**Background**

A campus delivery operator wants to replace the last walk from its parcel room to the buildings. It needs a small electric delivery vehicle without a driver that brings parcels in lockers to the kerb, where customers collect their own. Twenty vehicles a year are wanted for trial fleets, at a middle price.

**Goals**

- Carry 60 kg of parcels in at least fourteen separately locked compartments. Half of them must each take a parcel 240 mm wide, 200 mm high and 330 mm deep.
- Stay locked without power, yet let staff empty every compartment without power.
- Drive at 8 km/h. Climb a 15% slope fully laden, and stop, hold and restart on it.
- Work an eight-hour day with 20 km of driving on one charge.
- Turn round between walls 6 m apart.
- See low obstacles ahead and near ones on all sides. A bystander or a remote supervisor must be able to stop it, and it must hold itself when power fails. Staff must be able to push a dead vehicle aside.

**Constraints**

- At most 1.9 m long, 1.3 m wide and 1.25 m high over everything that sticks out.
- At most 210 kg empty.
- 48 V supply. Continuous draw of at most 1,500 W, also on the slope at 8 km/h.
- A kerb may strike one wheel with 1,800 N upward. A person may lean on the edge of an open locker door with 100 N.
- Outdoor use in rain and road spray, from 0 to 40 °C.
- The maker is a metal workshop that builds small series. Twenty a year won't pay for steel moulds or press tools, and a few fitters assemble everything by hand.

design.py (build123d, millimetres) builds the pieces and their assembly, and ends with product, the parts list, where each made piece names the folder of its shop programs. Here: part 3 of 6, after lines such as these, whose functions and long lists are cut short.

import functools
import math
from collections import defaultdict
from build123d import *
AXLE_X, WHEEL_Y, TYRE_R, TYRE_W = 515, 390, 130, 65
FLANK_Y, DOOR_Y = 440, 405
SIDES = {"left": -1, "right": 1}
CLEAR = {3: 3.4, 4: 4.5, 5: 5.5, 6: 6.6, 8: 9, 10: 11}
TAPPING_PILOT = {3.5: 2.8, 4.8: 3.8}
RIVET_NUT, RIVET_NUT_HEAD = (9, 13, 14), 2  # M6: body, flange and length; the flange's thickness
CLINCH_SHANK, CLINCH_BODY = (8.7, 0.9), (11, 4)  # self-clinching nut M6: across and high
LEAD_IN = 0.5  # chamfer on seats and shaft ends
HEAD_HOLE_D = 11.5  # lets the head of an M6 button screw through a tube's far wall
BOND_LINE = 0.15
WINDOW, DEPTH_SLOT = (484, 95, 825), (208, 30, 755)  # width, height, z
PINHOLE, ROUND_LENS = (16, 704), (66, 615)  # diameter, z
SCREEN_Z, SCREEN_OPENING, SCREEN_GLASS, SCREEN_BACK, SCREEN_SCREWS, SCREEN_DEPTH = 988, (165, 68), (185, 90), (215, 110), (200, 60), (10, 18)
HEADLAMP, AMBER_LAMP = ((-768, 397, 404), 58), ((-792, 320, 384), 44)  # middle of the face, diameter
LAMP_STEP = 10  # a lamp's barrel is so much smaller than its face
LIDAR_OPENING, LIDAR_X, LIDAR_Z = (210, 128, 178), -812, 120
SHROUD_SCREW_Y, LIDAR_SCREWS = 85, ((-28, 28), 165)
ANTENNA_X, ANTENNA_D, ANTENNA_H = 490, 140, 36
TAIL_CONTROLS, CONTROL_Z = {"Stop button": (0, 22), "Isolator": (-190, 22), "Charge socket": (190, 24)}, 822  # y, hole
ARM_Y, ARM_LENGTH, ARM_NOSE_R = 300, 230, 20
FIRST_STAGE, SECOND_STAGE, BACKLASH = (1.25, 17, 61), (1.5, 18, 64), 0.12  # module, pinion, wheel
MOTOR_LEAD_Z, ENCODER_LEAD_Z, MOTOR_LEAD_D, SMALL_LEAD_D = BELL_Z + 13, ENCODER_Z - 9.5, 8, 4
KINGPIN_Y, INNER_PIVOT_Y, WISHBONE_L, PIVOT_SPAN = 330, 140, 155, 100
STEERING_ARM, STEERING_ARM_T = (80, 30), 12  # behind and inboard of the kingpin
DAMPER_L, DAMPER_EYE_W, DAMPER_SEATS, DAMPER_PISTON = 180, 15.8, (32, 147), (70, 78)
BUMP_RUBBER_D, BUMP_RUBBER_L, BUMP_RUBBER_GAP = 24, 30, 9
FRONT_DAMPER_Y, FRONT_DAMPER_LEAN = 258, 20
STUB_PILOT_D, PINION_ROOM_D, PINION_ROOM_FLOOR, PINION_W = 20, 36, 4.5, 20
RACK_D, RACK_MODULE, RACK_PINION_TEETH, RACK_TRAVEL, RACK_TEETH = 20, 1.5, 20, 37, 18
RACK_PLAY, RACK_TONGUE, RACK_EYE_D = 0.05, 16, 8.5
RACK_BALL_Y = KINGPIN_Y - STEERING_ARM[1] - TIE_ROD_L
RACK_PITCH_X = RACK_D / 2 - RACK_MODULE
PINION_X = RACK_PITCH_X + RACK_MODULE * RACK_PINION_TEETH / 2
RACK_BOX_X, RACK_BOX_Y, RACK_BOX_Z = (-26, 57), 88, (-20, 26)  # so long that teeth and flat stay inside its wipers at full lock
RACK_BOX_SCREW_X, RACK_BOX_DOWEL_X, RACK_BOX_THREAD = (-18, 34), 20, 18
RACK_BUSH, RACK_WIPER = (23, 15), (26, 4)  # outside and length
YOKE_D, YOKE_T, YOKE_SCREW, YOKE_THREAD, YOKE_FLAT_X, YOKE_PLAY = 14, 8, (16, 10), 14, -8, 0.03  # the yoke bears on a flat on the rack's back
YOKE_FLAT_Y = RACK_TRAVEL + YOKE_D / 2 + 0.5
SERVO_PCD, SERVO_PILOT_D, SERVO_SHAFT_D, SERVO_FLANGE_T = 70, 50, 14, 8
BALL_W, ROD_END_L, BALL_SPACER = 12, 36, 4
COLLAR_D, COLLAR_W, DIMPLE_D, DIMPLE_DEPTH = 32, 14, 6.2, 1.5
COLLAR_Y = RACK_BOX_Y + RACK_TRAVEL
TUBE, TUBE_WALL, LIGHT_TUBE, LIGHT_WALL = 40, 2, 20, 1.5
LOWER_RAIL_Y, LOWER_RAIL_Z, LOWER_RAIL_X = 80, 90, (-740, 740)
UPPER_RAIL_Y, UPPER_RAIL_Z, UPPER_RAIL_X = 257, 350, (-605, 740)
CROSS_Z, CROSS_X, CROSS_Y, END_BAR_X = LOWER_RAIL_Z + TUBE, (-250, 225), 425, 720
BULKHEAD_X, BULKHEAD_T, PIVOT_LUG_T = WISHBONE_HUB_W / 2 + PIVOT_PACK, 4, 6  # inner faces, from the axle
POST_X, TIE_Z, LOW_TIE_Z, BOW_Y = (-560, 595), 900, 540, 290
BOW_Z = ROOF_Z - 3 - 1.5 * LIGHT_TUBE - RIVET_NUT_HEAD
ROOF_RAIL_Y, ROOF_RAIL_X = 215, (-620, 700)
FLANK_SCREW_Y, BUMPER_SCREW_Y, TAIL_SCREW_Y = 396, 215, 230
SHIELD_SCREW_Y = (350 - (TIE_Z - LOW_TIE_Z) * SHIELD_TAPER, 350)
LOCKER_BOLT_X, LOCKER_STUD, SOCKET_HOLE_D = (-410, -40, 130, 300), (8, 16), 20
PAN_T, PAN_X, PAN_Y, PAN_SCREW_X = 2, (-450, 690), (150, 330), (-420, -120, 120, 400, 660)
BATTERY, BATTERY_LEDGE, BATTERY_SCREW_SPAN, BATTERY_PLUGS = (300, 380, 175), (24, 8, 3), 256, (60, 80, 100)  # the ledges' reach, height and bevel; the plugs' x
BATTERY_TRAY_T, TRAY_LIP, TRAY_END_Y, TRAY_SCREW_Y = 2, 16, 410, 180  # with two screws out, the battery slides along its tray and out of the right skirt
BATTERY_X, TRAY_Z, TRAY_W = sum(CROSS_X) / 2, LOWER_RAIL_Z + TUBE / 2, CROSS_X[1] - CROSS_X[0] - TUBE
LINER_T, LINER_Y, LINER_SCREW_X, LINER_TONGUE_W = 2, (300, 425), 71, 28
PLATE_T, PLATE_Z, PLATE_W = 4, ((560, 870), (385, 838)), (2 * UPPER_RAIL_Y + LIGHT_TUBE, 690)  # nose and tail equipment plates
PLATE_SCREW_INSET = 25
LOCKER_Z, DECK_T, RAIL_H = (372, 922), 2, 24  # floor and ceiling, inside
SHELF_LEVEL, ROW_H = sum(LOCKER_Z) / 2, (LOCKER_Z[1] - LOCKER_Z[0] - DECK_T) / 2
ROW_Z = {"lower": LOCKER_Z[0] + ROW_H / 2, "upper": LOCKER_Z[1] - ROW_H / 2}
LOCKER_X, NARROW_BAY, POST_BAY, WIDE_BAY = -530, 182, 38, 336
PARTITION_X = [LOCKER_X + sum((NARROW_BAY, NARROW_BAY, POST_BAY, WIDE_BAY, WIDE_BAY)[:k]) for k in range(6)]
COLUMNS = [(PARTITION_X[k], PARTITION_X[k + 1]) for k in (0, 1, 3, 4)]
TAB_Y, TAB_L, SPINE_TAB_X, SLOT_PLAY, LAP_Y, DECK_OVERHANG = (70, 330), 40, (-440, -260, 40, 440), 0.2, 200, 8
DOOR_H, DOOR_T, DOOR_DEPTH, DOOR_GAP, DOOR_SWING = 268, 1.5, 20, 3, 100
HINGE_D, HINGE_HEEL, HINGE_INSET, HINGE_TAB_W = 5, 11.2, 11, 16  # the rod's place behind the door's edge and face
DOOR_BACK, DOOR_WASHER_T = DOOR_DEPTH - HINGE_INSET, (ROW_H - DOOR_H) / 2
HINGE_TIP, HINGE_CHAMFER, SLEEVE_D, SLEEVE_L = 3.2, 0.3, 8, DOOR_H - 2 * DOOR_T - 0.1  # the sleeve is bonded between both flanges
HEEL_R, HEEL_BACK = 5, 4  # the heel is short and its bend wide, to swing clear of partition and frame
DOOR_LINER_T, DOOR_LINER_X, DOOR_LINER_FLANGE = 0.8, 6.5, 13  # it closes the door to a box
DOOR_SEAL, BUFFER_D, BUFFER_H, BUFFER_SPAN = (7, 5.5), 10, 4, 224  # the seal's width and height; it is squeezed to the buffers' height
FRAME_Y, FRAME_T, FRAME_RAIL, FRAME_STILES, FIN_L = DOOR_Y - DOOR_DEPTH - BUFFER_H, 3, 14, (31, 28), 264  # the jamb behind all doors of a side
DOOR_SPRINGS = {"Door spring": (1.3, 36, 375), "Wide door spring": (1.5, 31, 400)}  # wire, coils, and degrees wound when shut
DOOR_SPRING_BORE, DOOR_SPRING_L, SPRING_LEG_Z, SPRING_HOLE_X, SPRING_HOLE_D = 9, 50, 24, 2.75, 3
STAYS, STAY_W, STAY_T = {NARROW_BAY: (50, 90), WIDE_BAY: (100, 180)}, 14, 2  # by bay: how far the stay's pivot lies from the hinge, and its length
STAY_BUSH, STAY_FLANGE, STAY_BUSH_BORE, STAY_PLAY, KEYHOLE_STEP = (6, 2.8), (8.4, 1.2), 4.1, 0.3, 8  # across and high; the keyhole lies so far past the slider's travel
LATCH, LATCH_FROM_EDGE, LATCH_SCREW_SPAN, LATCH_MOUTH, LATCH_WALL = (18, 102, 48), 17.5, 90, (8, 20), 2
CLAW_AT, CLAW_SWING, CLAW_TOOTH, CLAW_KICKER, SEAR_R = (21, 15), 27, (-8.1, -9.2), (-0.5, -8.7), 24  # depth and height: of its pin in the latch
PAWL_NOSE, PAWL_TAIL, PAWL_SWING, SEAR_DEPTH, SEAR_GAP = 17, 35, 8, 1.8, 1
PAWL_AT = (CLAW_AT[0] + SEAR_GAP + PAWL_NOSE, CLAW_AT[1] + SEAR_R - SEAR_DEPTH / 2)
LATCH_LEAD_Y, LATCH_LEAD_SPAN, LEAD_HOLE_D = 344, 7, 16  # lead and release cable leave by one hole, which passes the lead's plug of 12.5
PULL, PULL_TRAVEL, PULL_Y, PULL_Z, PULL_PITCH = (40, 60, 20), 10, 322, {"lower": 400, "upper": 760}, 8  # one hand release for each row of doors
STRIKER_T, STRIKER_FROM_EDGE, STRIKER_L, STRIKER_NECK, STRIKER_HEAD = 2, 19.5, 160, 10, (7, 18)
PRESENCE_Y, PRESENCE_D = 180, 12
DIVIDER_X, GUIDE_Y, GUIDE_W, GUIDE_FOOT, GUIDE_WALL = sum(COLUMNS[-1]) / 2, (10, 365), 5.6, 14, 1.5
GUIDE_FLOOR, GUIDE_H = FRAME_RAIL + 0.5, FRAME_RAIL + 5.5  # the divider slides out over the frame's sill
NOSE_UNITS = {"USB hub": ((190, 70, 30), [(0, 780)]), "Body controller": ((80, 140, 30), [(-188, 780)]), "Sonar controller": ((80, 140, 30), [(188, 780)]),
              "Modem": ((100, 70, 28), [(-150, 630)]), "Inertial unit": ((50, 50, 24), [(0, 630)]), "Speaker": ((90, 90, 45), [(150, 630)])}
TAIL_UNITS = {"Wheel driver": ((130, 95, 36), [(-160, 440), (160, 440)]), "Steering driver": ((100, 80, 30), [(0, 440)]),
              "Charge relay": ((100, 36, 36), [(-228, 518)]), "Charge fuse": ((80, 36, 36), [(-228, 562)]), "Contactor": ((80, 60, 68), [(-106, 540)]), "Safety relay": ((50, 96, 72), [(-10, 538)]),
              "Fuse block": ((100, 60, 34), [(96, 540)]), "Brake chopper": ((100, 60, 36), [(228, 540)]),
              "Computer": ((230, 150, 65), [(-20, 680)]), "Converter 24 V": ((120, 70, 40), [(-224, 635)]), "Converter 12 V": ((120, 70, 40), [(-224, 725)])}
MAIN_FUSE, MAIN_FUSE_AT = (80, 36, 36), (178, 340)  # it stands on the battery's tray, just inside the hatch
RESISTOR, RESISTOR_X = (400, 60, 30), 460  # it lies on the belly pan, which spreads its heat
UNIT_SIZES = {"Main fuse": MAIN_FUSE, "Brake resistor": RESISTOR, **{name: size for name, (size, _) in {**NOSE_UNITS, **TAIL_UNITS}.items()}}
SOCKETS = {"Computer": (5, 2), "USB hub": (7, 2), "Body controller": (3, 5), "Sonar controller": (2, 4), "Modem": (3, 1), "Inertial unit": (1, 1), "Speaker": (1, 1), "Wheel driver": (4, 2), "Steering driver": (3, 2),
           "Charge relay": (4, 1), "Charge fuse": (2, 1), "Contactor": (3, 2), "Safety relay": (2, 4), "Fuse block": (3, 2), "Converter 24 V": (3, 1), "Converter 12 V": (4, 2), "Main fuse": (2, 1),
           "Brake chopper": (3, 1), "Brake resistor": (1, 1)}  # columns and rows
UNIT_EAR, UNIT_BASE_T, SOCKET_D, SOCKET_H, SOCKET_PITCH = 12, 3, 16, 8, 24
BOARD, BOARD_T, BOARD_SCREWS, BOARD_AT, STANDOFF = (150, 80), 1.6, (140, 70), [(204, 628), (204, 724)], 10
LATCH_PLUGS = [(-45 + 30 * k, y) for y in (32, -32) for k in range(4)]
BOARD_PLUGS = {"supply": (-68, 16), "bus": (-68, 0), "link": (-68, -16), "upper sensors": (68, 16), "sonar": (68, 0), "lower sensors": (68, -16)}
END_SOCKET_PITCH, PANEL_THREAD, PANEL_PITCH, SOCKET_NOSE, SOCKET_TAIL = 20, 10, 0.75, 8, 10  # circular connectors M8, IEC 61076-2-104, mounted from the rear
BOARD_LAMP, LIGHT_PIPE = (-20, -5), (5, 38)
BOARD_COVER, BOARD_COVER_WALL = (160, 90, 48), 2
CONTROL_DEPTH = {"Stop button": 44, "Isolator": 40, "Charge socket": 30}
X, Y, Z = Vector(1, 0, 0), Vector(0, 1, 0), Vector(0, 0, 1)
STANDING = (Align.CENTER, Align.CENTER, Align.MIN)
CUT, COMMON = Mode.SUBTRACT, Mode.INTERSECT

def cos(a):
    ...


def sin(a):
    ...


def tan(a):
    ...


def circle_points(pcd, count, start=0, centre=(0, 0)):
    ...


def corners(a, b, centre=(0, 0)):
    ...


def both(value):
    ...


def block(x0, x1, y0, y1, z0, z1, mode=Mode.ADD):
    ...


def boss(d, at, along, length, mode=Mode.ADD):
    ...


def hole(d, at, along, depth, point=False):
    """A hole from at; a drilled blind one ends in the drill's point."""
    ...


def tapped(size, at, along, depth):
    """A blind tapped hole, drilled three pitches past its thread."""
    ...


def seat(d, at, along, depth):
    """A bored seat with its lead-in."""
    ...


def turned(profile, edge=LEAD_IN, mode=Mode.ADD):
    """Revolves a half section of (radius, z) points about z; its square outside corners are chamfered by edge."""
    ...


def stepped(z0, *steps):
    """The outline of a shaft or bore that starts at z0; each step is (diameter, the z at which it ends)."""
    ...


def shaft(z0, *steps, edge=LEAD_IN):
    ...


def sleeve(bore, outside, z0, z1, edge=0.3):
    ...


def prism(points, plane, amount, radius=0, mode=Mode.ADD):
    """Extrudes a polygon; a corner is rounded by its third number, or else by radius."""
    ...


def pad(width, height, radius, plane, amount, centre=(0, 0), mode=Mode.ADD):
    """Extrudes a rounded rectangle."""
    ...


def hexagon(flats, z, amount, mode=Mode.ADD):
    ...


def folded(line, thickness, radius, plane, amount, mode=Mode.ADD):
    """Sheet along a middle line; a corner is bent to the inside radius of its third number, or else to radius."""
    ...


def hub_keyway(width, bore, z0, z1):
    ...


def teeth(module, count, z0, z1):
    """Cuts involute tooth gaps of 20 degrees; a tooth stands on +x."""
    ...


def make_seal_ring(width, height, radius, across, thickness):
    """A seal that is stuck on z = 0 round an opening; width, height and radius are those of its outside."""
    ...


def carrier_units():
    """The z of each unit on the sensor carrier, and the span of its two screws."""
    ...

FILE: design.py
def make_damper_spring():
    with BuildPart() as spring:
        sleeve(32, 44, *DAMPER_SEATS, 0)
    return spring.part


def make_bump_rubber():
    """It sits on the rod, under the spring's upper seat."""
    high = DAMPER_SEATS[1]
    with BuildPart() as rubber:
        sleeve(8, BUMP_RUBBER_D, high - BUMP_RUBBER_L, high, 1)
    return rubber.part


def make_rack():
    """It lies along z with its teeth toward +x; a flat tongue at each end takes a tie rod, and a dimple each collar's set screw."""
    end, step = RACK_BALL_Y + 12, math.pi * RACK_MODULE
    half = lambda x: step / 4 + BACKLASH / 4 + (x - RACK_PITCH_X) * tan(20)
    root, top = RACK_PITCH_X - 1.25 * RACK_MODULE, RACK_D / 2 + 1
    with BuildPart() as rack:
        shaft(-end, (RACK_D - RACK_PLAY, end))
        with BuildSketch(Plane.XZ):
            with Locations([(0, k * step) for k in range(-RACK_TEETH // 2, RACK_TEETH // 2 + 1)]):
                Polygon((root, half(root)), (root, -half(root)), (top, -half(top)), (top, half(top)), align=None)
        extrude(amount=RACK_D, both=True, mode=CUT)
        block(-RACK_D, YOKE_FLAT_X, *both(RACK_D), *both(YOKE_FLAT_Y), CUT)
        for way in (-1, 1):
            for side in (-1, 1):
                block(-RACK_D, RACK_D, side * STEERING_ARM_T / 2, side * RACK_D, way * (RACK_BALL_Y - RACK_TONGUE), way * end, CUT)
            hole(RACK_EYE_D, (0, RACK_D, way * RACK_BALL_Y), -Y, 2 * RACK_D)
            hole(DIMPLE_D, (0, -RACK_D / 2, way * (COLLAR_Y + COLLAR_W / 2)), Y, DIMPLE_DEPTH, point=True)
    return rack.part


def rack_box_screws():
    return [(x, y) for x in RACK_BOX_SCREW_X for y in both(LOWER_RAIL_Y)]


def make_rack_housing():
    """The rack runs along its y axis; the servo stands on top, and it stands on both lower rails. It is packed with grease."""
    (front, tail), (low, top) = RACK_BOX_X, RACK_BOX_Z
    with BuildPart() as housing:
        plan = [(front, RACK_BOX_Y), (RACK_BOX_SCREW_X[1] + 8, RACK_BOX_Y), (tail, 32)]
        prism(plan + [(x, -y) for x, y in plan[::-1]], Plane.XY.offset(low), top - low, 2)
        hole(RACK_BUSH[0], (0, -RACK_BOX_Y, 0), Y, 2 * RACK_BOX_Y)
        for way in (-1, 1):
            seat(RACK_WIPER[0], (0, way * RACK_BOX_Y, 0), Y * -way, RACK_WIPER[1])
            hole(5, (RACK_BOX_DOWEL_X, way * LOWER_RAIL_Y, low), Z, 10)
            hole(4.8, (RACK_BOX_DOWEL_X, way * LOWER_RAIL_Y, low), Z, 13, point=True)
        seat(SERVO_PILOT_D, (PINION_X, 0, top), -Z, 4)
        hole(PINION_ROOM_D, (PINION_X, 0, top), -Z, top - low - PINION_ROOM_FLOOR)
        hole(YOKE_D, (front, 0, 0), X, -front)
        hole(YOKE_SCREW[0], (front, 0, 0), X, YOKE_THREAD)
        for x, y in circle_points(SERVO_PCD, 4, 45, (PINION_X, 0)):
            tapped(5, (x, y, top), -Z, 9.5)
        for x, y in rack_box_screws():
            tapped(6, (x, y, low), Z, RACK_BOX_THREAD)
    return housing.part


def make_rack_yoke():
    """A bronze pad that holds the rack in mesh and keeps it from rolling; its screw takes up the wear."""
    with BuildPart() as yoke:
        shaft(0, (YOKE_D - 0.1, YOKE_T - YOKE_PLAY))
    return yoke.part


def make_steering_pinion():
    with BuildPart() as pinion:
        sleeve(SERVO_SHAFT_D, RACK_MODULE * (RACK_PINION_TEETH + 2), *both(PINION_W / 2), LEAD_IN)
        teeth(RACK_MODULE, RACK_PINION_TEETH, *both(PINION_W / 2))
        hub_keyway(5, SERVO_SHAFT_D, *both(PINION_W / 2))
    return pinion.part


def make_servo_case():
    """Planetary reducer, motor and absolute encoder, standing on its flange."""
    with BuildPart() as case:
        pad(62, 62, 4, Plane.XY, SERVO_FLANGE_T)
        shaft(-3, (SERVO_PILOT_D - 0.03, 0), (60, 72))
        pad(40, 40, 5, Plane.XY.offset(72), 70)
        boss(38, (0, 0, 142), Z, 22)
        block(20, 30, -10, 10, 118, 138)
        hole(SERVO_SHAFT_D + 6.1, (0, 0, -3), Z, 20)
        for x, y in circle_points(SERVO_PCD, 4, 45):
            hole(CLEAR[5], (x, y, 0), Z, SERVO_FLANGE_T)
    return case.part


def servo_tip_z():
    return 0.5 - PINION_W / 2 - RACK_BOX_Z[1]


def make_servo_output():
    top = RACK_BOX_Z[1]
    with BuildPart() as output:
        shaft(servo_tip_z(), (SERVO_SHAFT_D - 0.02, PINION_W / 2 - top), (SERVO_SHAFT_D + 6, 16.9))
        block(0, SERVO_SHAFT_D / 2 + 2, -2.5, 2.5, -top - 8, 8 - top)
        hole(5, (0, 0, servo_tip_z()), Z, 12)
    return output.part


def make_stop_collar():
    """DIN 705 A."""
    with BuildPart() as collar:
        sleeve(RACK_D, COLLAR_D, 0, COLLAR_W)
        hole(6, (COLLAR_D / 2, 0, COLLAR_W / 2), -X, COLLAR_D / 2)
    return collar.part


def make_rod_end():
    """DIN ISO 12240-4, M8: the ball's bore runs along y, the shank along -z."""
    with BuildPart() as body:
        boss(22, (0, -4.5, 0), Y, 9)
        boss(12.5, (0, 0, -ROD_END_L), Z, ROD_END_L - 12)
        boss(9, (0, 0, -13), Z, 4)
        hexagon(14, -ROD_END_L, 5)
        hole(8, (0, 0, -ROD_END_L), Z, 16)
        Sphere(7.97, mode=CUT)
    return body.part


def make_rod_end_ball():
    with BuildPart() as ball:
        Sphere(7.94)
        Box(20, BALL_W, 20, mode=COMMON)
        hole(8, (0, -10, 0), Y, 20)
    return ball.part


def make_round(d, z0, z1):
    """A dowel or a threaded rod."""
    with BuildPart() as pin:
        shaft(z0, (d, z1), edge=0.4)
    return pin.part


# ======== Chassis and upper frame

def tube(start, end, side, wall, holes=()):
    """Square tube along x; each hole is (diameter, x, the way into it), and goes through one wall."""
    with BuildPart() as part:
        plane = Plane.YZ.offset(start)
        pad(side, side, 2 * wall, plane, end - start)
        pad(side - 2 * wall, side - 2 * wall, wall, plane, end - start, mode=CUT)
        for d, x, way in holes:
            hole(d, X * x - way * side / 2, way, wall + 1)
    return part.part


def screw_ways(xs, way):
    """For screws that go that way: the head passes the first wall and bears on the second."""
    return [hole for x in xs for hole in ((HEAD_HOLE_D, x, way), (CLEAR[6], x, -way))]


def make_lower_rail():
    pilot, rack = TAPPING_PILOT[4.8], STEERING_ARM[0] - AXLE_X
    steering = screw_ways([rack + x for x in RACK_BOX_SCREW_X], Z) + [(5, rack + RACK_BOX_DOWEL_X, -Z)]
    return tube(*LOWER_RAIL_X, TUBE, TUBE_WALL, steering + [(pilot, x, Z) for x in PAN_SCREW_X])


def liner_screw_xs():
    return [axle + x for axle in both(AXLE_X) for x in both(LINER_SCREW_X)]


def make_upper_rail():
    """The locker box's studs pass its top wall, and a socket its bottom wall."""
    studs = [hole for x in LOCKER_BOLT_X for hole in ((CLEAR[LOCKER_STUD[0]], x, -Z), (SOCKET_HOLE_D, x, Z))]
    return tube(*UPPER_RAIL_X, TUBE, TUBE_WALL, studs + [(TAPPING_PILOT[4.8], x, Z) for x in liner_screw_xs()])


def make_cross_tube():
    return tube(-CROSS_Y, CROSS_Y, TUBE, TUBE_WALL, screw_ways(both(FLANK_SCREW_Y), Z) + [(TAPPING_PILOT[4.8], y, Y) for y in both(TRAY_SCREW_Y)])


def make_end_bar():
    """Bumper bar in front, and the same in the tail."""
    return tube(-CROSS_Y, CROSS_Y, TUBE, TUBE_WALL, screw_ways(both(BUMPER_SCREW_Y) + both(FLANK_SCREW_Y), Z) + [(TAPPING_PILOT[4.8], y, -Y) for y in both(SHROUD_SCREW_Y)])


def make_chassis_post():
    return tube(CROSS_Z + TUBE / 2, UPPER_RAIL_Z - TUBE / 2, TUBE, TUBE_WALL)


def make_sill_stub():
    """It reaches from a chassis post to the flank under the lockers."""
    return tube(UPPER_RAIL_Y - TUBE / 2, FLANK_SCREW_Y + 16, LIGHT_TUBE, LIGHT_WALL, screw_ways([FLANK_SCREW_Y], Z))


def plate_screw_zs(span):
    return span[0] + PLATE_SCREW_INSET, span[1] - PLATE_SCREW_INSET


def make_frame_post():
    """Drilled on opposite faces for the nose plate and the tail plate."""
    holes = [(TAPPING_PILOT[4.8], z, way) for span, way in zip(PLATE_Z, (-Z, Z)) for z in plate_screw_zs(span)]
    return tube(UPPER_RAIL_Z + TUBE / 2, BOW_Z - LIGHT_TUBE / 2, LIGHT_TUBE, LIGHT_WALL, holes)


def make_tie():
    return tube(-FLANK_SCREW_Y - 16, FLANK_SCREW_Y + 16, LIGHT_TUBE, LIGHT_WALL, screw_ways([y for at in (FLANK_SCREW_Y, *SHIELD_SCREW_Y, TAIL_SCREW_Y) for y in both(at)], -Z))


def make_roof_bow():
    return tube(-BOW_Y, BOW_Y, LIGHT_TUBE, LIGHT_WALL, [(RIVET_NUT[0], y, -Z) for y in both(ROOF_RAIL_Y)])


def make_roof_rail():
    return tube(*ROOF_RAIL_X, LIGHT_TUBE, LIGHT_WALL, screw_ways(POST_X, -Z))


def front_damper_top():
    """y and z of the front damper's upper eye."""
    return FRONT_DAMPER_Y - DAMPER_L * sin(FRONT_DAMPER_LEAN), TYRE_R - PIVOT_SPAN / 2 + DAMPER_L * cos(FRONT_DAMPER_LEAN)


def make_bulkhead():
    """Drawn as seen from behind; it straddles the lower rails and carries the upper ones."""
    top, low, rail = UPPER_RAIL_Z - TUBE / 2, TYRE_R - PIVOT_SPAN / 2 - 15, UPPER_RAIL_Y + TUBE / 2
    half = [(INNER_PIVOT_Y + 18, low), (INNER_PIVOT_Y + 18, 195), (rail, 290), (rail, top)]
    with BuildPart() as plate:
        prism(half + [(-y, z) for y, z in half[::-1]], Plane.XY, BULKHEAD_T, 4)
        pad(200, 105, 20, Plane.XY, BULKHEAD_T, (0, 240), CUT)
        for way in (-1, 1):
            block(way * (LOWER_RAIL_Y - TUBE / 2 - 0.1), way * (LOWER_RAIL_Y + TUBE / 2 + 0.1), 0, LOWER_RAIL_Z + TUBE / 2, 0, BULKHEAD_T, CUT)
            for y, z in ((INNER_PIVOT_Y, TYRE_R - PIVOT_SPAN / 2), (INNER_PIVOT_Y, TYRE_R + PIVOT_SPAN / 2), front_damper_top()):
                hole(10, (way * y, z, 0), Z, BULKHEAD_T)
        hole(YOKE_SCREW[0] + 2, (0, TYRE_R, 0), Z, BULKHEAD_T)  # a key reaches the yoke's screw through both bulkheads
    return plate.part


def make_pivot_lug():
    """A saddle: its hole is the origin, and its fingers are welded above and below the cross tube."""
    reach = AXLE_X - ARM_LENGTH - CROSS_X[1] - TUBE / 2
    half = [(-16, 15, 13), (reach - 8, 28, 10), (reach + TUBE - 8, 28, 3)]
    with BuildPart() as plate:
        prism(half + [(x, -y, r) for x, y, r in half[::-1]], Plane.XY, PIVOT_LUG_T)
        block(reach, reach + TUBE, *both(TUBE / 2 + 0.1), 0, PIVOT_LUG_T, CUT)
        hole(12, (0, 0, 0), Z, PIVOT_LUG_T)
    return plate.part


def make_damper_lug():
    """Its hole is the origin, and its foot stands under the upper rail."""
    reach = UPPER_RAIL_Z - TUBE / 2 - TYRE_R - DAMPER_L
    with BuildPart() as plate:
        prism([(-14, -12, 10), (reach, -19), (reach, 19), (-14, 12, 10)], Plane.XY, BULKHEAD_T)
        hole(10, (0, 0, 0), Z, BULKHEAD_T)
    return plate.part


def make_belly_pan():
    (x0, x1), (narrow, wide), (a, b) = PAN_X, PAN_Y, CROSS_X
    with BuildPart() as pan:
        pad(x1 - x0, 2 * narrow, 15, Plane.XY, PAN_T, ((x0 + x1) / 2, 0))
        folded([(-wide, 32), (-wide, PAN_T / 2), (wide, PAN_T / 2), (wide, 32)], PAN_T, 2, Plane.YZ.offset(a - 20), b - a + 20)
        for x in PAN_SCREW_X:
            for y in both(LOWER_RAIL_Y):
                hole(CLEAR[5], (x, y, 0), Z, PAN_T)
        for k in range(3):
            for y in both(RESISTOR[1] / 2 + 15):
                pad(80, 8, 3, Plane.XY, PAN_T, (RESISTOR_X + 120 * (k - 1), y), CUT)
        for x, y in unit_screws(RESISTOR, (RESISTOR_X, 0)):
            hole(CLEAR[4], (x, y, 0), Z, PAN_T)
    return pan.part


def battery_screws():
    return [(x, (BATTERY[1] + BATTERY_LEDGE[0]) / 2) for x in both(BATTERY_SCREW_SPAN / 2)]


def make_battery_tray():
    """A slide that lies on the lower rails, and is screwed to both cross tubes by its sides. The battery's far ledge wedges under its lip."""
    t, (reach, high, bevel) = BATTERY_TRAY_T, BATTERY_LEDGE
    side, back = (TRAY_W - t) / 2, -BATTERY[1] / 2 - reach
    root = back - (high - bevel) - t / 2 - t / 2 / sin(45)
    with BuildPart() as tray:
        folded([(-side, TUBE - 2 * t), (-side, t / 2), (side, t / 2), (side, TUBE - 2 * t)], t, t, Plane.XZ.offset(-TRAY_END_Y), TRAY_END_Y - back - 10)
        folded([(root + TRAY_LIP, t / 2 + TRAY_LIP), (root, t / 2), (0, t / 2)], t, t, Plane.YZ.offset(-BATTERY[0] / 2), BATTERY[0])
        fuse_screws = [(x, y) for y, x in unit_screws(MAIN_FUSE, MAIN_FUSE_AT[::-1])]
        for d, points in ((CLINCH_SHANK[0], battery_screws()), (CLEAR[4], fuse_screws)):
            for x, y in points:
                hole(d, (x, y, 0), Z, t)
        for y in both(TRAY_SCREW_Y):
            hole(CLEAR[5], (-TRAY_W / 2, y, TUBE / 2), X, TRAY_W)
    return tray.part

def make_arch_liner():
    """Its two tongues' tops lie on z = 0 under the upper rail; y runs outward from the rail."""
    inner, outer = (y - UPPER_RAIL_Y for y in LINER_Y)
    half = [(90, -LINER_T / 2), (165, -55), (200, -135)]
    with BuildPart() as liner:
        folded([(-x, z) for x, z in half[::-1]] + half, LINER_T, 2, Plane.XZ.offset(-outer), outer - inner)
        for x in both(LINER_SCREW_X):
            pad(LINER_TONGUE_W, inner + 24, 4, Plane.XY, -LINER_T, (x, inner / 2))
            hole(CLEAR[5], (x, 0, 0), -Z, LINER_T)
    return liner.part


# ======== Lockers

def hinge_x(column):
    return column[0] + DECK_T / 2 + DOOR_GAP + HINGE_HEEL


def latch_x(column):
    return column[1] - LATCH_FROM_EDGE


def stay_pivots():
    return [(hinge_x((a, b)) + STAYS[b - a][0], y) for a, b in COLUMNS for y in both(DOOR_Y - HINGE_INSET)]


def slider_x(bay, swing):
    """How far from the hinge the stay's slider lies in a door that has swung so far."""
    foot, length = STAYS[bay]
    return foot * cos(swing) + math.sqrt(length ** 2 - (foot * sin(swing)) ** 2)


def presence_xs():
    a, b = COLUMNS[-1]
    return [sum(column) / 2 for column in COLUMNS[:-1]] + [(a + DIVIDER_X) / 2, (b + DIVIDER_X) / 2]


def deck(bolted):
    """Floor or ceiling: its inner face lies on z = 0, and its edges are turned down as rails."""
    x0, x1, y = PARTITION_X[0] - DECK_OVERHANG, PARTITION_X[-1] + DECK_OVERHANG, DOOR_Y - DECK_T / 2
    with BuildPart() as part:
        folded([(-y, -RAIL_H), (-y, -DECK_T / 2), (y, -DECK_T / 2), (y, -RAIL_H)], DECK_T, 2, Plane.YZ.offset(x0), x1 - x0)
        with BuildSketch():
            with Locations([(x, y) for x in PARTITION_X for at in TAB_Y for y in both(at)]):
                Rectangle(DECK_T + SLOT_PLAY, TAB_L + SLOT_PLAY)
            with Locations([(x, 0) for x in SPINE_TAB_X]):
                Rectangle(TAB_L + SLOT_PLAY, DECK_T + SLOT_PLAY)
            with Locations([(latch_x(c), y) for c in COLUMNS for y in both(LATCH_LEAD_Y)]):
                Circle(LEAD_HOLE_D / 2)
            with Locations([(hinge_x(c), y) for c in COLUMNS for y in both(DOOR_Y - HINGE_INSET)]):
                Circle(HINGE_D / 2 + 0.15)
            with Locations(stay_pivots()):
                Circle((STAY_BUSH[0] + STAY_PLAY) / 2)
            with Locations([(x, y) for x in presence_xs() for y in both(PRESENCE_Y)]):
                Circle(PRESENCE_D / 2)
            if bolted:
                with Locations([(x, y) for x in LOCKER_BOLT_X for y in both(UPPER_RAIL_Y)]):
                    Circle(LOCKER_STUD[0] / 2)
        extrude(amount=-DECK_T, mode=CUT)
    return part.part


def make_locker_floor():
    return deck(True)


def make_locker_ceiling():
    return deck(False)


def wall(x0, x1, tabs):
    """An upright sheet about the shelf's level, with tabs into floor and ceiling."""
    half = (LOCKER_Z[1] - LOCKER_Z[0]) / 2
    block(x0, x1, -half, half, -DECK_T / 2, DECK_T / 2)
    for x in tabs:
        block(x - TAB_L / 2, x + TAB_L / 2, -half - DECK_T, half + DECK_T, -DECK_T / 2, DECK_T / 2)


def make_spine():
    with BuildPart() as spine:
        wall(PARTITION_X[0] - DECK_T / 2, PARTITION_X[-1] + DECK_T / 2, SPINE_TAB_X)
    return spine.part


def row_levels():
    """The middles of the two rows, from the shelf."""
    return [z - SHELF_LEVEL for z in ROW_Z.values()]


def make_partition():
    """x runs outward from the spine; the shelf slides into its slot. Its two fins pass through the door frame, and stay 1 clear of the open doors."""
    with BuildPart() as partition:
        wall(DECK_T / 2, FRAME_Y - FRAME_T, TAB_Y)
        for y in row_levels():
            block(FRAME_Y - FRAME_T, DOOR_Y, y - FIN_L / 2, y + FIN_L / 2, *both(DECK_T / 2))
        block(LAP_Y, DOOR_Y, *both((DECK_T + SLOT_PLAY) / 2), -DECK_T, DECK_T, CUT)
    return partition.part


def make_locker_post():
    with BuildPart() as post:
        wall(*both((POST_BAY - DECK_T - SLOT_PLAY) / 2), ())
    return post.part


def make_shelf():
    """Its front edge is welded to the door frame, through which a tab reaches to each hinge."""
    hinge_y = DOOR_Y - HINGE_INSET
    with BuildPart() as shelf:
        block(PARTITION_X[0] - DECK_OVERHANG, PARTITION_X[-1] + DECK_OVERHANG, DECK_T / 2, FRAME_Y - FRAME_T, -DECK_T / 2, DECK_T / 2)
        for x in PARTITION_X:
            block(x - (DECK_T + SLOT_PLAY) / 2, x + (DECK_T + SLOT_PLAY) / 2, 0, LAP_Y, -DECK_T, DECK_T, CUT)
        for column in COLUMNS:
            pad(HINGE_TAB_W, 2 * HINGE_TAB_W, 3, Plane.XY.offset(-DECK_T / 2), DECK_T, (hinge_x(column), hinge_y - HINGE_TAB_W / 2))
            hole(HINGE_D + 0.8, (hinge_x(column), hinge_y, DECK_T), -Z, 2 * DECK_T)
    return shelf.part


def make_door_frame():
    """Jamb, sill and seal face of eight doors. Its face lies on z = 0, and its y is measured from the shelf."""
    slot, height = DECK_T + 2 * SLOT_PLAY, LOCKER_Z[1] - LOCKER_Z[0] - SLOT_PLAY
    with BuildPart() as frame:
        block(PARTITION_X[0] - DECK_OVERHANG, PARTITION_X[-1] + DECK_OVERHANG, *both(height / 2), 0, -FRAME_T)
        with BuildSketch():
            with Locations([(x, y) for x in PARTITION_X for y in row_levels()]):
                Rectangle(slot, FIN_L + 2 * SLOT_PLAY)
            with Locations([(hinge_x(column), 0) for column in COLUMNS]):
                Rectangle(HINGE_TAB_W + 2 * SLOT_PLAY, slot)
            for column in COLUMNS:
                x0, x1 = column[0] + FRAME_STILES[0], column[1] - FRAME_STILES[1]
                for y in row_levels():
                    with Locations(((x0 + x1) / 2, y)):
                        RectangleRounded(x1 - x0, ROW_H - 2 * FRAME_RAIL, 6)
                    with Locations((latch_x(column), y)):
                        RectangleRounded(*LATCH_MOUTH, 1)
                        with Locations([(0, at) for at in both(LATCH_SCREW_SPAN / 2)]):
                            Circle(CLEAR[4] / 2)
                    with Locations((hinge_x(column) + SPRING_HOLE_X, y + SPRING_LEG_Z)):
                        Circle(SPRING_HOLE_D / 2)
        extrude(amount=-FRAME_T, mode=CUT)
    return frame.part


def door_edge(bay):
    """How far a door's free edge lies from its hinge."""
    return bay - DECK_T - 2 * DOOR_GAP - HINGE_HEEL + 1


def striker_x(bay):
    return bay - STRIKER_FROM_EDGE - hinge_x((0, bay))


def door(bay):
    """A folded tray. Its hinge is the z axis, and its face lies at -y. The stay runs in the slot of either flange, and the slot's end stops the open door."""
    t, face, back, top = DOOR_T, -HINGE_INSET, DOOR_BACK, DOOR_H / 2
    x0, x1, relief, heel = -HINGE_HEEL, door_edge(bay), 2 * t + 1, HEEL_R + t + 1
    stop, keyhole = slider_x(bay, DOOR_SWING) - STAY_BUSH[0] / 2, slider_x(bay, 0) + KEYHOLE_STEP
    with BuildPart() as part:
        folded([(back, t / 2 - top), (face + t / 2, t / 2 - top), (face + t / 2, top - t / 2), (back, top - t / 2)], t, t, Plane.YZ.offset(x0 + heel), x1 - x0 - heel - relief)
        folded([(x0 + t / 2, HEEL_BACK), (x0 + t / 2, face + t / 2, HEEL_R), (x1 - t / 2, face + t / 2), (x1 - t / 2, back)], t, t, Plane.XY.offset(relief - top), 2 * (top - relief))
        for z in (-top, top - t):
            prism([(x0 + t + 0.4, face + relief), (x0 + heel, face + relief), (x0 + heel, back), (x0 + t + 0.4, HEEL_BACK)], Plane.XY.offset(z), t)
            hole(HINGE_D + 0.3, (0, 0, z), Z, t)
            with BuildSketch(Plane.XY.offset(z)), Locations(((stop + keyhole) / 2, 0)):
                SlotOverall(keyhole - stop, STAY_BUSH[0] + STAY_PLAY)
            extrude(amount=t, mode=CUT)
            hole(STAY_FLANGE[0] + STAY_PLAY, (keyhole, 0, z), Z, t)
        # A notch in the heel clears the spring's leg as the door opens; on a loose door the wound spring rests in it.
        block(x0 - 1, x0 + 2 * t, face + heel, back + 1, SPRING_LEG_Z - 5, SPRING_LEG_Z + 5, CUT)
    return part.part


def make_narrow_door():
    return door(NARROW_BAY)


def make_wide_door():
    return door(WIDE_BAY)


def liner_outline(bay):
    """Both ends of a door's liner along x, and half its height."""
    return DOOR_LINER_X, door_edge(bay) - DOOR_T - BOND_LINE, DOOR_H / 2 - DOOR_T - BOND_LINE


def door_liner(bay):
    """A thin tray, bonded into the door by three flanges and onto its skin by the fourth, which bridges the spring's leg."""
    t, (x0, x1, top) = DOOR_LINER_T, liner_outline(bay)
    back, edge, skin, relief = DOOR_BACK - t / 2, DOOR_BACK - DOOR_LINER_FLANGE, DOOR_T + BOND_LINE - HINGE_INSET, 2 * t + 1
    with BuildPart() as liner:
        folded([(edge, t / 2 - top), (back, t / 2 - top), (back, top - t / 2), (edge, top - t / 2)], t, t, Plane.YZ.offset(x0 + relief), x1 - x0 - 2 * relief)
        folded([(x0 + t / 2, skin), (x0 + t / 2, back), (x1 - t / 2, back), (x1 - t / 2, edge)], t, t, Plane.XY.offset(relief - top), 2 * (top - relief))
        block(x0 - 1, x0 + relief, skin, edge, -SPRING_LEG_Z - 5, 5 - SPRING_LEG_Z, CUT)
        room = STAY_FLANGE[0] / 2 + STAY_PLAY  # for the stay's slider
        block(slider_x(bay, DOOR_SWING) - room, x1 - relief, edge, room, *both(top), CUT)
        with Locations((striker_x(bay), back, 0)):
            Box(STRIKER_T + SLOT_PLAY, 2 * t, STRIKER_HEAD[1] + 1, mode=CUT)
    return liner.part


def make_narrow_door_liner():
    return door_liner(NARROW_BAY)


def make_wide_door_liner():
    return door_liner(WIDE_BAY)


def make_door_seal(bay):
    """A hollow D section on the liner's flat, round the opening and the latch's mouth; drawn solid"""
    x0, x1, top = liner_outline(bay)
    return make_seal_ring(x1 - x0 - 4 * DOOR_LINER_T, 2 * top - 4 * DOOR_LINER_T, 10, *DOOR_SEAL)


def make_striker():
    """A T-head along x, measured from the hinge line, which turns the latch's claw shut; its long foot lies between skin and liner."""
    (length, width), neck = STRIKER_HEAD, STRIKER_NECK / 2
    skin, liner = DOOR_T + BOND_LINE - HINGE_INSET, DOOR_BACK - DOOR_LINER_T - BOND_LINE
    tip = DOOR_BACK + BUFFER_H + FRAME_T + CLAW_AT[0] + CLAW_KICKER[0] - SLOT_PLAY
    half = [(skin, STRIKER_L / 2, 2), (liner, STRIKER_L / 2, 2), (liner, neck, 1), (tip - length, neck), (tip - length, width / 2), (tip, width / 2)]
    with BuildPart() as striker:
        prism(half + [(x, -y, *r) for x, y, *r in half[::-1]], Plane.XY.offset(-STRIKER_T / 2), STRIKER_T, 0.5)
    return striker.part


def stay(bay):
    """A link that lies in the gap between door and deck. 100 N on the open door's edge pull it with 450, so it is cut from quarter-hard 301."""
    length = STAYS[bay][1]
    with BuildPart() as link:
        with BuildSketch(), Locations((length / 2, 0)):
            SlotCenterToCenter(length, STAY_W)
        extrude(amount=STAY_T / 2, both=True)
        for x in (0, length):
            hole(4, (x, 0, STAY_T / 2), -Z, STAY_T)
    return link.part


def make_narrow_stay():
    return stay(NARROW_BAY)


def make_wide_stay():
    return stay(WIDE_BAY)


def make_stay_bush():
    """It is screwed onto the stay at z = 0: one is the pivot in the deck, and one the slider in the door."""
    (d, length), (flange, thick) = STAY_BUSH, STAY_FLANGE
    with BuildPart() as bush:
        shaft(0, (d, length), (flange, length + thick), edge=0.2)
        hole(STAY_BUSH_BORE, (0, 0, 0), Z, length + thick)
    return bush.part


def make_door_buffer():
    with BuildPart() as buffer:
        shaft(0, (BUFFER_D, BUFFER_H), edge=0)
        fillet(buffer.edges().sort_by(Axis.Z)[-1], 1)
    return buffer.part


def make_hinge_rod():
    """It hangs by its head, which lies on z = 0; its chamfered foot finds the holes, and takes a push-on cap."""
    with BuildPart() as rod:
        shaft(LOCKER_Z[0] - LOCKER_Z[1] - 2 * DECK_T - HINGE_TIP, (HINGE_D, 0), (8, 2), edge=0)
        chamfer(rod.edges().sort_by(Axis.Z)[0], HINGE_CHAMFER)
    return rod.part


def make_hinge_cap():
    """A toothed spring washer in a dome; drawn as one"""
    with BuildPart() as cap:
        turned([(HINGE_D / 2, 0), (5.75, 0), (5.75, 1.6), (3.5, 4), (0, 4.6), (0, HINGE_TIP + 0.3), (HINGE_D / 2, HINGE_TIP + 0.3)], 0)
    return cap.part


def door_spring_tips(name):
    """Where the legs bear: in the frame's hole, and on the door's skin."""
    r = DOOR_SPRINGS[name][0] / 2
    return Vector(SPRING_HOLE_X - SPRING_HOLE_D / 2 + r, DOOR_BACK + BUFFER_H + FRAME_T, SPRING_LEG_Z), Vector(36, DOOR_T + r - HINGE_INSET, -SPRING_LEG_Z)


def make_door_spring(name):
    wire, (on_frame, on_door) = DOOR_SPRINGS[name][0], door_spring_tips(name)
    r = (DOOR_SPRING_BORE + wire) / 2
    with BuildPart() as spring:
        sleeve(DOOR_SPRING_BORE, DOOR_SPRING_BORE + 2 * wire, *both(DOOR_SPRING_L / 2), 0)
        for start, tip in ((Vector(on_frame.X, r - 0.2, on_frame.Z), on_frame), (Vector(-0.2, -r, on_door.Z), on_door)):
            boss(wire - 0.1, start, tip - start, (tip - start).length)
    return spring.part


def latch_plane(at, x=0):
    """The plane in which claw and pawl turn, about one of their pins: its x runs into the locker."""
    return Plane((x, at[1], at[0]), x_dir=Z, z_dir=-X)


def make_latch_case():
    """Its face lies on z = 0 against the back of the door frame. Solenoid, springs and door switch are inside; lead and release cable leave its end at -y."""
    (width, height), (depth, rise) = LATCH_MOUTH, CLAW_AT
    opened = latch_plane(CLAW_AT, width / 2).location * Rot(0, 0, -CLAW_SWING)
    with BuildPart() as case:
        pad(*LATCH[:2], 3, Plane.XY, LATCH[2])
        block(*both(width / 2), *both(height / 2), 0, depth + 2, CUT)
        block(*both(width / 2), 0, rise + SEAR_R + 1, LATCH_WALL, depth, CUT)
        block(*both(width / 2), 0, PAWL_AT[1] + 7, depth - 1, LATCH[2] - LATCH_WALL, CUT)
        for d, at in ((5, CLAW_AT), (4, PAWL_AT)):
            boss(d, latch_plane(at, width / 2).origin, -X, width)
        boss(3, point(opened, 1.5, SEAR_R - 4.5, 0), -X, width)  # the open claw's stop
        for y in both(LATCH_SCREW_SPAN / 2):
            hole(4, (0, y, 0), Z, 9)
    return case.part


def make_latch_claw():
    """The striker's head pushes its kicker, its tooth closes behind the head, and the pawl drops off its rim behind the sear."""
    (tooth, reach), (kicker, drop), t = CLAW_TOOTH, CLAW_KICKER, LATCH_MOUTH[0] - 0.2
    root, rim_end = STRIKER_HEAD[1] / 2 + 0.7 - CLAW_AT[1], (-SEAR_R * sin(CLAW_SWING + 3), SEAR_R * cos(CLAW_SWING + 3))
    with BuildPart() as claw:
        with BuildSketch(latch_plane(CLAW_AT)):
            with BuildLine():
                Polyline((0, SEAR_R), (0, SEAR_R - 6), (5, 4), (5, drop), CLAW_KICKER, (kicker, root), (tooth, root), CLAW_TOOTH, (tooth - 2, reach), (tooth - 4, 0), rim_end)
                RadiusArc(rim_end, (0, SEAR_R), SEAR_R)
            make_face()
            Circle(2.55, mode=CUT)
        extrude(amount=t / 2, both=True)
    return claw.part


def make_latch_pawl():
    """The sear thrusts straight at its pin, so that no pull on the door lifts it. Solenoid and release cable both work on its tail."""
    t, under = LATCH_MOUTH[0] - 0.2, -SEAR_DEPTH / 2
    plane = latch_plane(PAWL_AT, t / 2)
    with BuildPart() as pawl:
        prism([(-PAWL_NOSE, under), (-5, under), (-2, -PAWL_TAIL), (2, -PAWL_TAIL), (5, 4.5, 4), (-PAWL_NOSE, 3)], plane, t)
        hole(4.1, plane.origin, -X, t)
    return pawl.part


def make_split_grommet():
    """It is slit to both bores, and is pushed in round the cables; its flange lies on z = 0."""
    with BuildPart() as grommet:
        shaft(-2 * DECK_T, (LEAD_HOLE_D + 0.4, 0), (LEAD_HOLE_D + 6, 2))
        for y in both(LATCH_LEAD_SPAN / 2):
            hole(SMALL_LEAD_D, (0, y, 2), -Z, 2 + 2 * DECK_T)
            block(0, LEAD_HOLE_D, y - 0.1, y + 0.1, -2 * DECK_T, 2, CUT)
    return grommet.part


def pull_screws():
    return [(x, PULL[1] + UNIT_EAR / 2) for x in both(PULL[0] / 2 - 8)]


def make_release_pull():
    """The sheaths of four cables seat in its end at y = 0, and their nipples hook into its slider."""
    width, length, depth = PULL
    with BuildPart() as case:
        pad(width, length + UNIT_EAR, 3, Plane.XY, UNIT_BASE_T, (0, (length + UNIT_EAR) / 2))
        pad(width, length, 3, Plane.XY, depth, (0, length / 2))
        block(*both(width / 2 - 3), 12, length - 6, 4, depth - 4, CUT)
        block(*both(width / 4 + 0.5), length / 2 - 5.5, length / 2 + PULL_TRAVEL + 0.5, depth / 2, depth, CUT)
        for x, y in pull_screws():
            hole(CLEAR[4], (x, y, 0), Z, UNIT_BASE_T)
    return case.part


def make_release_slider():
    """The pawls' springs draw it home."""
    width, length, depth = PULL
    with BuildPart() as slider:
        block(*both(width / 2 - 3.1), 12, length - 6 - PULL_TRAVEL, 4.1, depth - 4.1)
        pad(width / 2, 5, 2, Plane.XY.offset(depth / 2), depth + 8, (0, length / 2 - 2.5))
    return slider.part


def make_presence_sensor():
    with BuildPart() as sensor:
        shaft(-16, (16, -3), (24, 0), (PRESENCE_D - BOND_LINE, DECK_T), edge=0)
    return sensor.part


def guide_section():
    """x and z of a channel that stands on a web and a foot."""
    t, half = GUIDE_WALL, GUIDE_W / 2
    side = [(GUIDE_FOOT / 2, 0), (GUIDE_FOOT / 2, t), (t / 2, t), (t / 2, GUIDE_FLOOR - t), (half, GUIDE_FLOOR - t), (half, GUIDE_H), (half - t, GUIDE_H), (half - t, GUIDE_FLOOR)]
    return side + [(-x, z) for x, z in side[::-1]]


def make_divider_guide():
    """An extrusion along y."""
    with BuildPart() as guide:
        prism(guide_section(), Plane.XZ.offset(-GUIDE_Y[1]), GUIDE_Y[1] - GUIDE_Y[0])
    return guide.part


def make_divider():
    """It stands on y = 0 in its guide, against the spine; the hole is a finger grip."""
    length, height = GUIDE_Y[1], ROW_H - 2 * GUIDE_FLOOR - 1
    with BuildPart() as divider:
        pad(length, height, 4, Plane.XY.offset(-DECK_T / 2), DECK_T, (length / 2 + DECK_T / 2, height / 2))
        hole(22, (length - 24, height / 2, DECK_T), -Z, 2 * DECK_T)
    return divider.part


# ======== Electrics and sensors

def unit_screws(size, at=(0, 0)):
    """Two, or four for a large unit."""
    return [(at[0] + x, at[1] + y) for x in both(size[0] / 2 + UNIT_EAR / 2) for y in (both(size[1] / 2 - 15) if size[1] > 100 else [0])]


def equipment_plate(width, span, units):
    """Its x runs across the vehicle, and its y is the height above the ground."""
    with BuildPart() as plate:
        pad(width, span[1] - span[0], 6, Plane.XY, PLATE_T, (0, sum(span) / 2))
        for z in plate_screw_zs(span):
            for y in both(UPPER_RAIL_Y):
                hole(CLEAR[5], (y, z, 0), Z, PLATE_T)
        for size, spots in units.values():
            for x, y in [point for at in spots for point in unit_screws(size, at)]:
                hole(4, (x, y, 0), Z, PLATE_T)
    return plate.part


def make_nose_plate():
    return equipment_plate(PLATE_W[0], PLATE_Z[0], NOSE_UNITS)


def board_screws(at=(0, 0)):
    return corners(*BOARD_SCREWS, at) + [(at[0], at[1] + y) for y in both(BOARD_SCREWS[1] / 2)]


def pull_place(s, row):
    """On the tail plate; its cables leave toward the deck of its row."""
    return Pos(s * PULL_Y, PULL_Z[row], PLATE_T) * Rot(0, 0, 180 * (row == "upper"))


def make_tail_plate():
    with BuildPart() as plate:
        add(equipment_plate(PLATE_W[1], PLATE_Z[1], TAIL_UNITS))
        for x, y in [point for at in BOARD_AT for point in board_screws(at)]:
            hole(4.2, (x, y, 0), Z, PLATE_T)
        for x, y in [point for at in BOARD_AT for point in unit_screws(BOARD_COVER, at)]:
            hole(4, (x, y, 0), Z, PLATE_T)
        for place in [pull_place(s, row) * Pos(*at) for s in SIDES.values() for row in PULL_Z for at in pull_screws()]:
            hole(4, place.position, -Z, PLATE_T)
    return plate.part


def socket_points(name):
    columns, rows = SOCKETS[name]
    return [((i - (columns - 1) / 2) * SOCKET_PITCH, (j - (rows - 1) / 2) * SOCKET_PITCH) for j in range(rows) for i in range(columns)]


def make_unit(name):
    """A cased unit on a base with two ears; its sealed, keyed sockets stand in rows on its face, between cooling ribs if it is wide."""
    size = width, height, depth = UNIT_SIZES[name]
    with BuildPart() as unit:
        pad(width + 2 * UNIT_EAR, height if height > 100 else 30, 3, Plane.XY, UNIT_BASE_T)
        pad(width, height, 4, Plane.XY, depth)
        with Locations([(x, y, depth) for x, y in socket_points(name)]):
            Cylinder(SOCKET_D / 2, SOCKET_H, align=STANDING)
            with Locations((0, SOCKET_D / 2, SOCKET_H)):
                Box(3, 4, SOCKET_H, mode=CUT)
        if width >= 120:
            for k in range(int(width / 20)):
                for way in (-1, 1):
                    block(12 + 20 * k - width / 2, 18 + 20 * k - width / 2, way * SOCKETS[name][1] * SOCKET_PITCH / 2, way * height, depth - 8, depth, CUT)
        for x, y in unit_screws(size):
            hole(CLEAR[4], (x, y, 0), Z, UNIT_BASE_T)
    return unit.part


def make_lock_board():
    with BuildPart() as board:
        block(*both(BOARD[0] / 2), *both(BOARD[1] / 2), 0, BOARD_T)
        for x, y in board_screws():
            hole(3.2, (x, y, 0), Z, BOARD_T)
    return board.part


def board_sockets():
    """For each lead of a lock board: the piece that takes its plug, where that sits in the cover, and where its pigtail ends on the board."""
    latches = {k: ("Latch socket", at, at) for k, at in enumerate(LATCH_PLUGS)}
    spread = END_SOCKET_PITCH / BOARD_PLUGS["supply"][1]
    return latches | {name: ("Supply inlet" if name == "supply" else "Signal socket", (x, y * spread), (x, y)) for name, (x, y) in BOARD_PLUGS.items()}


def make_board_cover():
    """Its rim stands on the tail plate, in a bead of silicone; every lead has a sealed socket in its lid."""
    (width, height, depth), t = BOARD_COVER, BOARD_COVER_WALL
    with BuildPart() as cover:
        pad(width + 2 * UNIT_EAR, 30, 3, Plane.XY, UNIT_BASE_T)
        pad(width, height, 4, Plane.XY, depth)
        pad(width - 2 * t, height - 2 * t, 4 - t, Plane.XY, depth - t, mode=CUT)
        for _, at, _ in board_sockets().values():
            hole(PANEL_THREAD + 0.2, (*at, depth), -Z, t)
        boss(LIGHT_PIPE[0] + 2 * t, (*BOARD_LAMP, depth), -Z, LIGHT_PIPE[0] + t)
        hole(LIGHT_PIPE[0] + BOND_LINE, (*BOARD_LAMP, depth), -Z, LIGHT_PIPE[0] + t)
        for x, y in unit_screws(BOARD_COVER):
            hole(CLEAR[4], (x, y, 0), Z, UNIT_BASE_T)
    return cover.part


def make_panel_socket(pins, male=False):
    """Its flange seals on the back of the lid, at z = 0. The pins' pattern keys it, and its plug is screwed on."""
    with BuildPart() as socket:
        shaft(-SOCKET_TAIL, (7, -2), (13, 0), (PANEL_THREAD, SOCKET_NOSE), edge=0.3)
        hole(8, (0, 0, SOCKET_NOSE), -Z, SOCKET_NOSE - 1)
        if not male:
            boss(5.4, (0, 0, 0), Z, SOCKET_NOSE - 0.5)
        for x, y in circle_points(3.4, pins + 1)[:pins]:
            boss(1, (x, y, 1), Z, SOCKET_NOSE - 1.5, Mode.ADD if male else CUT)
    return socket.part


def make_socket_nut():
    with BuildPart() as nut:
        hexagon(12, 0, 2.5)
        hole(PANEL_THREAD, (0, 0, 0), Z, 2.5)
    return nut.part


def make_light_pipe():
    d, length = LIGHT_PIPE
    with BuildPart() as pipe:
        shaft(-length, (d, 0), (d + 2, 1.5), edge=0.3)
    return pipe.part


def make_battery():
    """It has a bevelled ledge at each end; handle and plugs look toward +y."""
    (width, length, height), (reach, high, bevel) = BATTERY, BATTERY_LEDGE
    end = length / 2 + reach
    with BuildPart() as battery:
        pad(width, length, 8, Plane.XY, height)
        fillet(battery.edges().group_by(Axis.Z)[-1], 3)
        half = [(end - 1, 0), (end, 1), (end, high - bevel), (end - bevel, high)]
        prism(half + [(-y, z) for y, z in half[::-1]], Plane.YZ.offset(10 - width / 2), width - 20)
        for at in battery_screws():
            pad(CLEAR[6], CLEAR[6] + 4, 3, Plane.XY, high, at, CUT)
        block(BATTERY_PLUGS[0] - 12, BATTERY_PLUGS[-1] + 12, length / 2, length / 2 + 16, height - 40, height - 10)
        folded([(-55, length / 2), (-55, length / 2 + 36), (55, length / 2 + 36), (55, length / 2)], 6, 6, Plane.XY.offset(height / 2), 16)
    return battery.part


def make_lidar():
    """Round foot, conical scan window and cap, with a mounting block behind; in the vehicle's coordinates about its axis."""
    back = -END_BAR_X - TUBE / 2 - 6 - LIDAR_X
    with BuildPart() as lidar:
        turned([(0, 0), (50, 0), (50, 22), (38, 34), (37, 40), (49, 100), (52, 100), (52, 116), (46, 120), (0, 120)], 1)
        block(25, back, -38, 38, 0, 62)
        for y in LIDAR_SCREWS[0]:
            hole(5, (back, y, LIDAR_SCREWS[1] - LIDAR_Z), -X, 12)
    return lidar.part


def carried(name):
    """The two tapped holes in the back of a unit on the sensor carrier."""
    for x in both(carrier_units()[name][1] / 2):
        hole(4, (x, 0, 0), Z, 8)


def make_display():
    with BuildPart() as display:
        pad(400, 84, 2, Plane.XY, 14)
        carried("Display")
    return display.part


def make_depth_camera():
    with BuildPart() as camera:
        pad(DEPTH_SLOT[0] - 2, DEPTH_SLOT[1] - 2, 12, Plane.XY, 38)
        for x in (-84, -30, 84):
            hole(13, (x, 0, 38), -Z, 1.5)
        carried("Depth camera")
    return camera.part


def make_small_camera():
    with BuildPart() as camera:
        pad(38, 30, 3, Plane.XY, 12)
        r = (PINHOLE[0] - BOND_LINE) / 2
        turned([(0, 12), (r, 12), (r, 38), (5, 38), (4, 37), (0, 37.5)], 0)
        carried("Small camera")
    return camera.part


def make_round_camera():
    r = (ROUND_LENS[0] - BOND_LINE) / 2
    with BuildPart() as camera:
        turned([(0, 0), (r, 0), (r, 32), (r - 4, 32), (r - 5, 30), (r - 12, 33), (r - 22, 35), (0, 35.5)])
        carried("Round camera")
    return camera.part


def make_touch_screen():
    glass, back = SCREEN_DEPTH
    with BuildPart() as screen:
        pad(*SCREEN_GLASS, 1, Plane.XY.offset(-back), back - glass)
        pad(*SCREEN_BACK, 5, Plane.XY.offset(-back), -2)
        pad(120, 60, 3, Plane.XY.offset(-back - 2), -12)
        for x, y in corners(*SCREEN_SCREWS):
            hole(4, (x, y, -back), -Z, 2)
    return screen.part


def make_flush_unit(d, length, proud=1):
    """A round sensor or lamp that is bedded in sealant in a hole of d; the skin lies at z = 0."""
    r = (d - BOND_LINE) / 2
    with BuildPart() as sensor:
        turned([(0, -length), (r, -length), (r, proud), (d * 0.38, proud), (d * 0.36, proud - 0.6), (0, proud - 0.3)], 0.3)
    return sensor.part


def make_headlamp_bezel():
    r = HEADLAMP[1] / 2 - BOND_LINE
    with BuildPart() as bezel:
        turned([(0, -16), (r - LAMP_STEP / 2, -16), (r - LAMP_STEP / 2, -2), (r, -2), (r, 2), (r - 4, 2), (r - 7, -8), (0, -8)])
    return bezel.part


def make_headlamp_lens():
    r = HEADLAMP[1] / 2 - 7.5
    with BuildPart() as lens:
        with BuildSketch(Plane.XZ):
            with BuildLine():
                Polyline((0, 5), (0, -8), (r, -8), (r, -3))
                RadiusArc((r, -3), (0, 5), -33)
            make_face()
        revolve(axis=Axis.Z)
    return lens.part


def make_amber_lamp():
    r = AMBER_LAMP[1] / 2
    with BuildPart() as lamp:
        shaft(-10, (2 * (r - BOND_LINE) - LAMP_STEP, 0), (2 * r, 4), edge=0)
        fillet(lamp.edges().sort_by(Axis.Z)[-1], 3.9)
    return lamp.part


def make_antenna():
    r = ANTENNA_D / 2
    with BuildPart() as antenna:
        turned([(0, -14), (7.9, -14), (7.9, 0), (r, 0), (r, 12), (r - 14, ANTENNA_H - 7), (r - 36, ANTENNA_H - 1), (0, ANTENNA_H)], 0)
    return antenna.part


def panel_control(name, head):
    """The threaded barrel through the tail panel, and the head's outline in front."""
    d, depth = TAIL_CONTROLS[name][1], CONTROL_DEPTH[name]
    with BuildPart() as control:
        turned([(0, -depth), *stepped(-depth, (d - 1.5, -12), (d, 0), (d + 8, 2)), *head], 0)
    return control.part
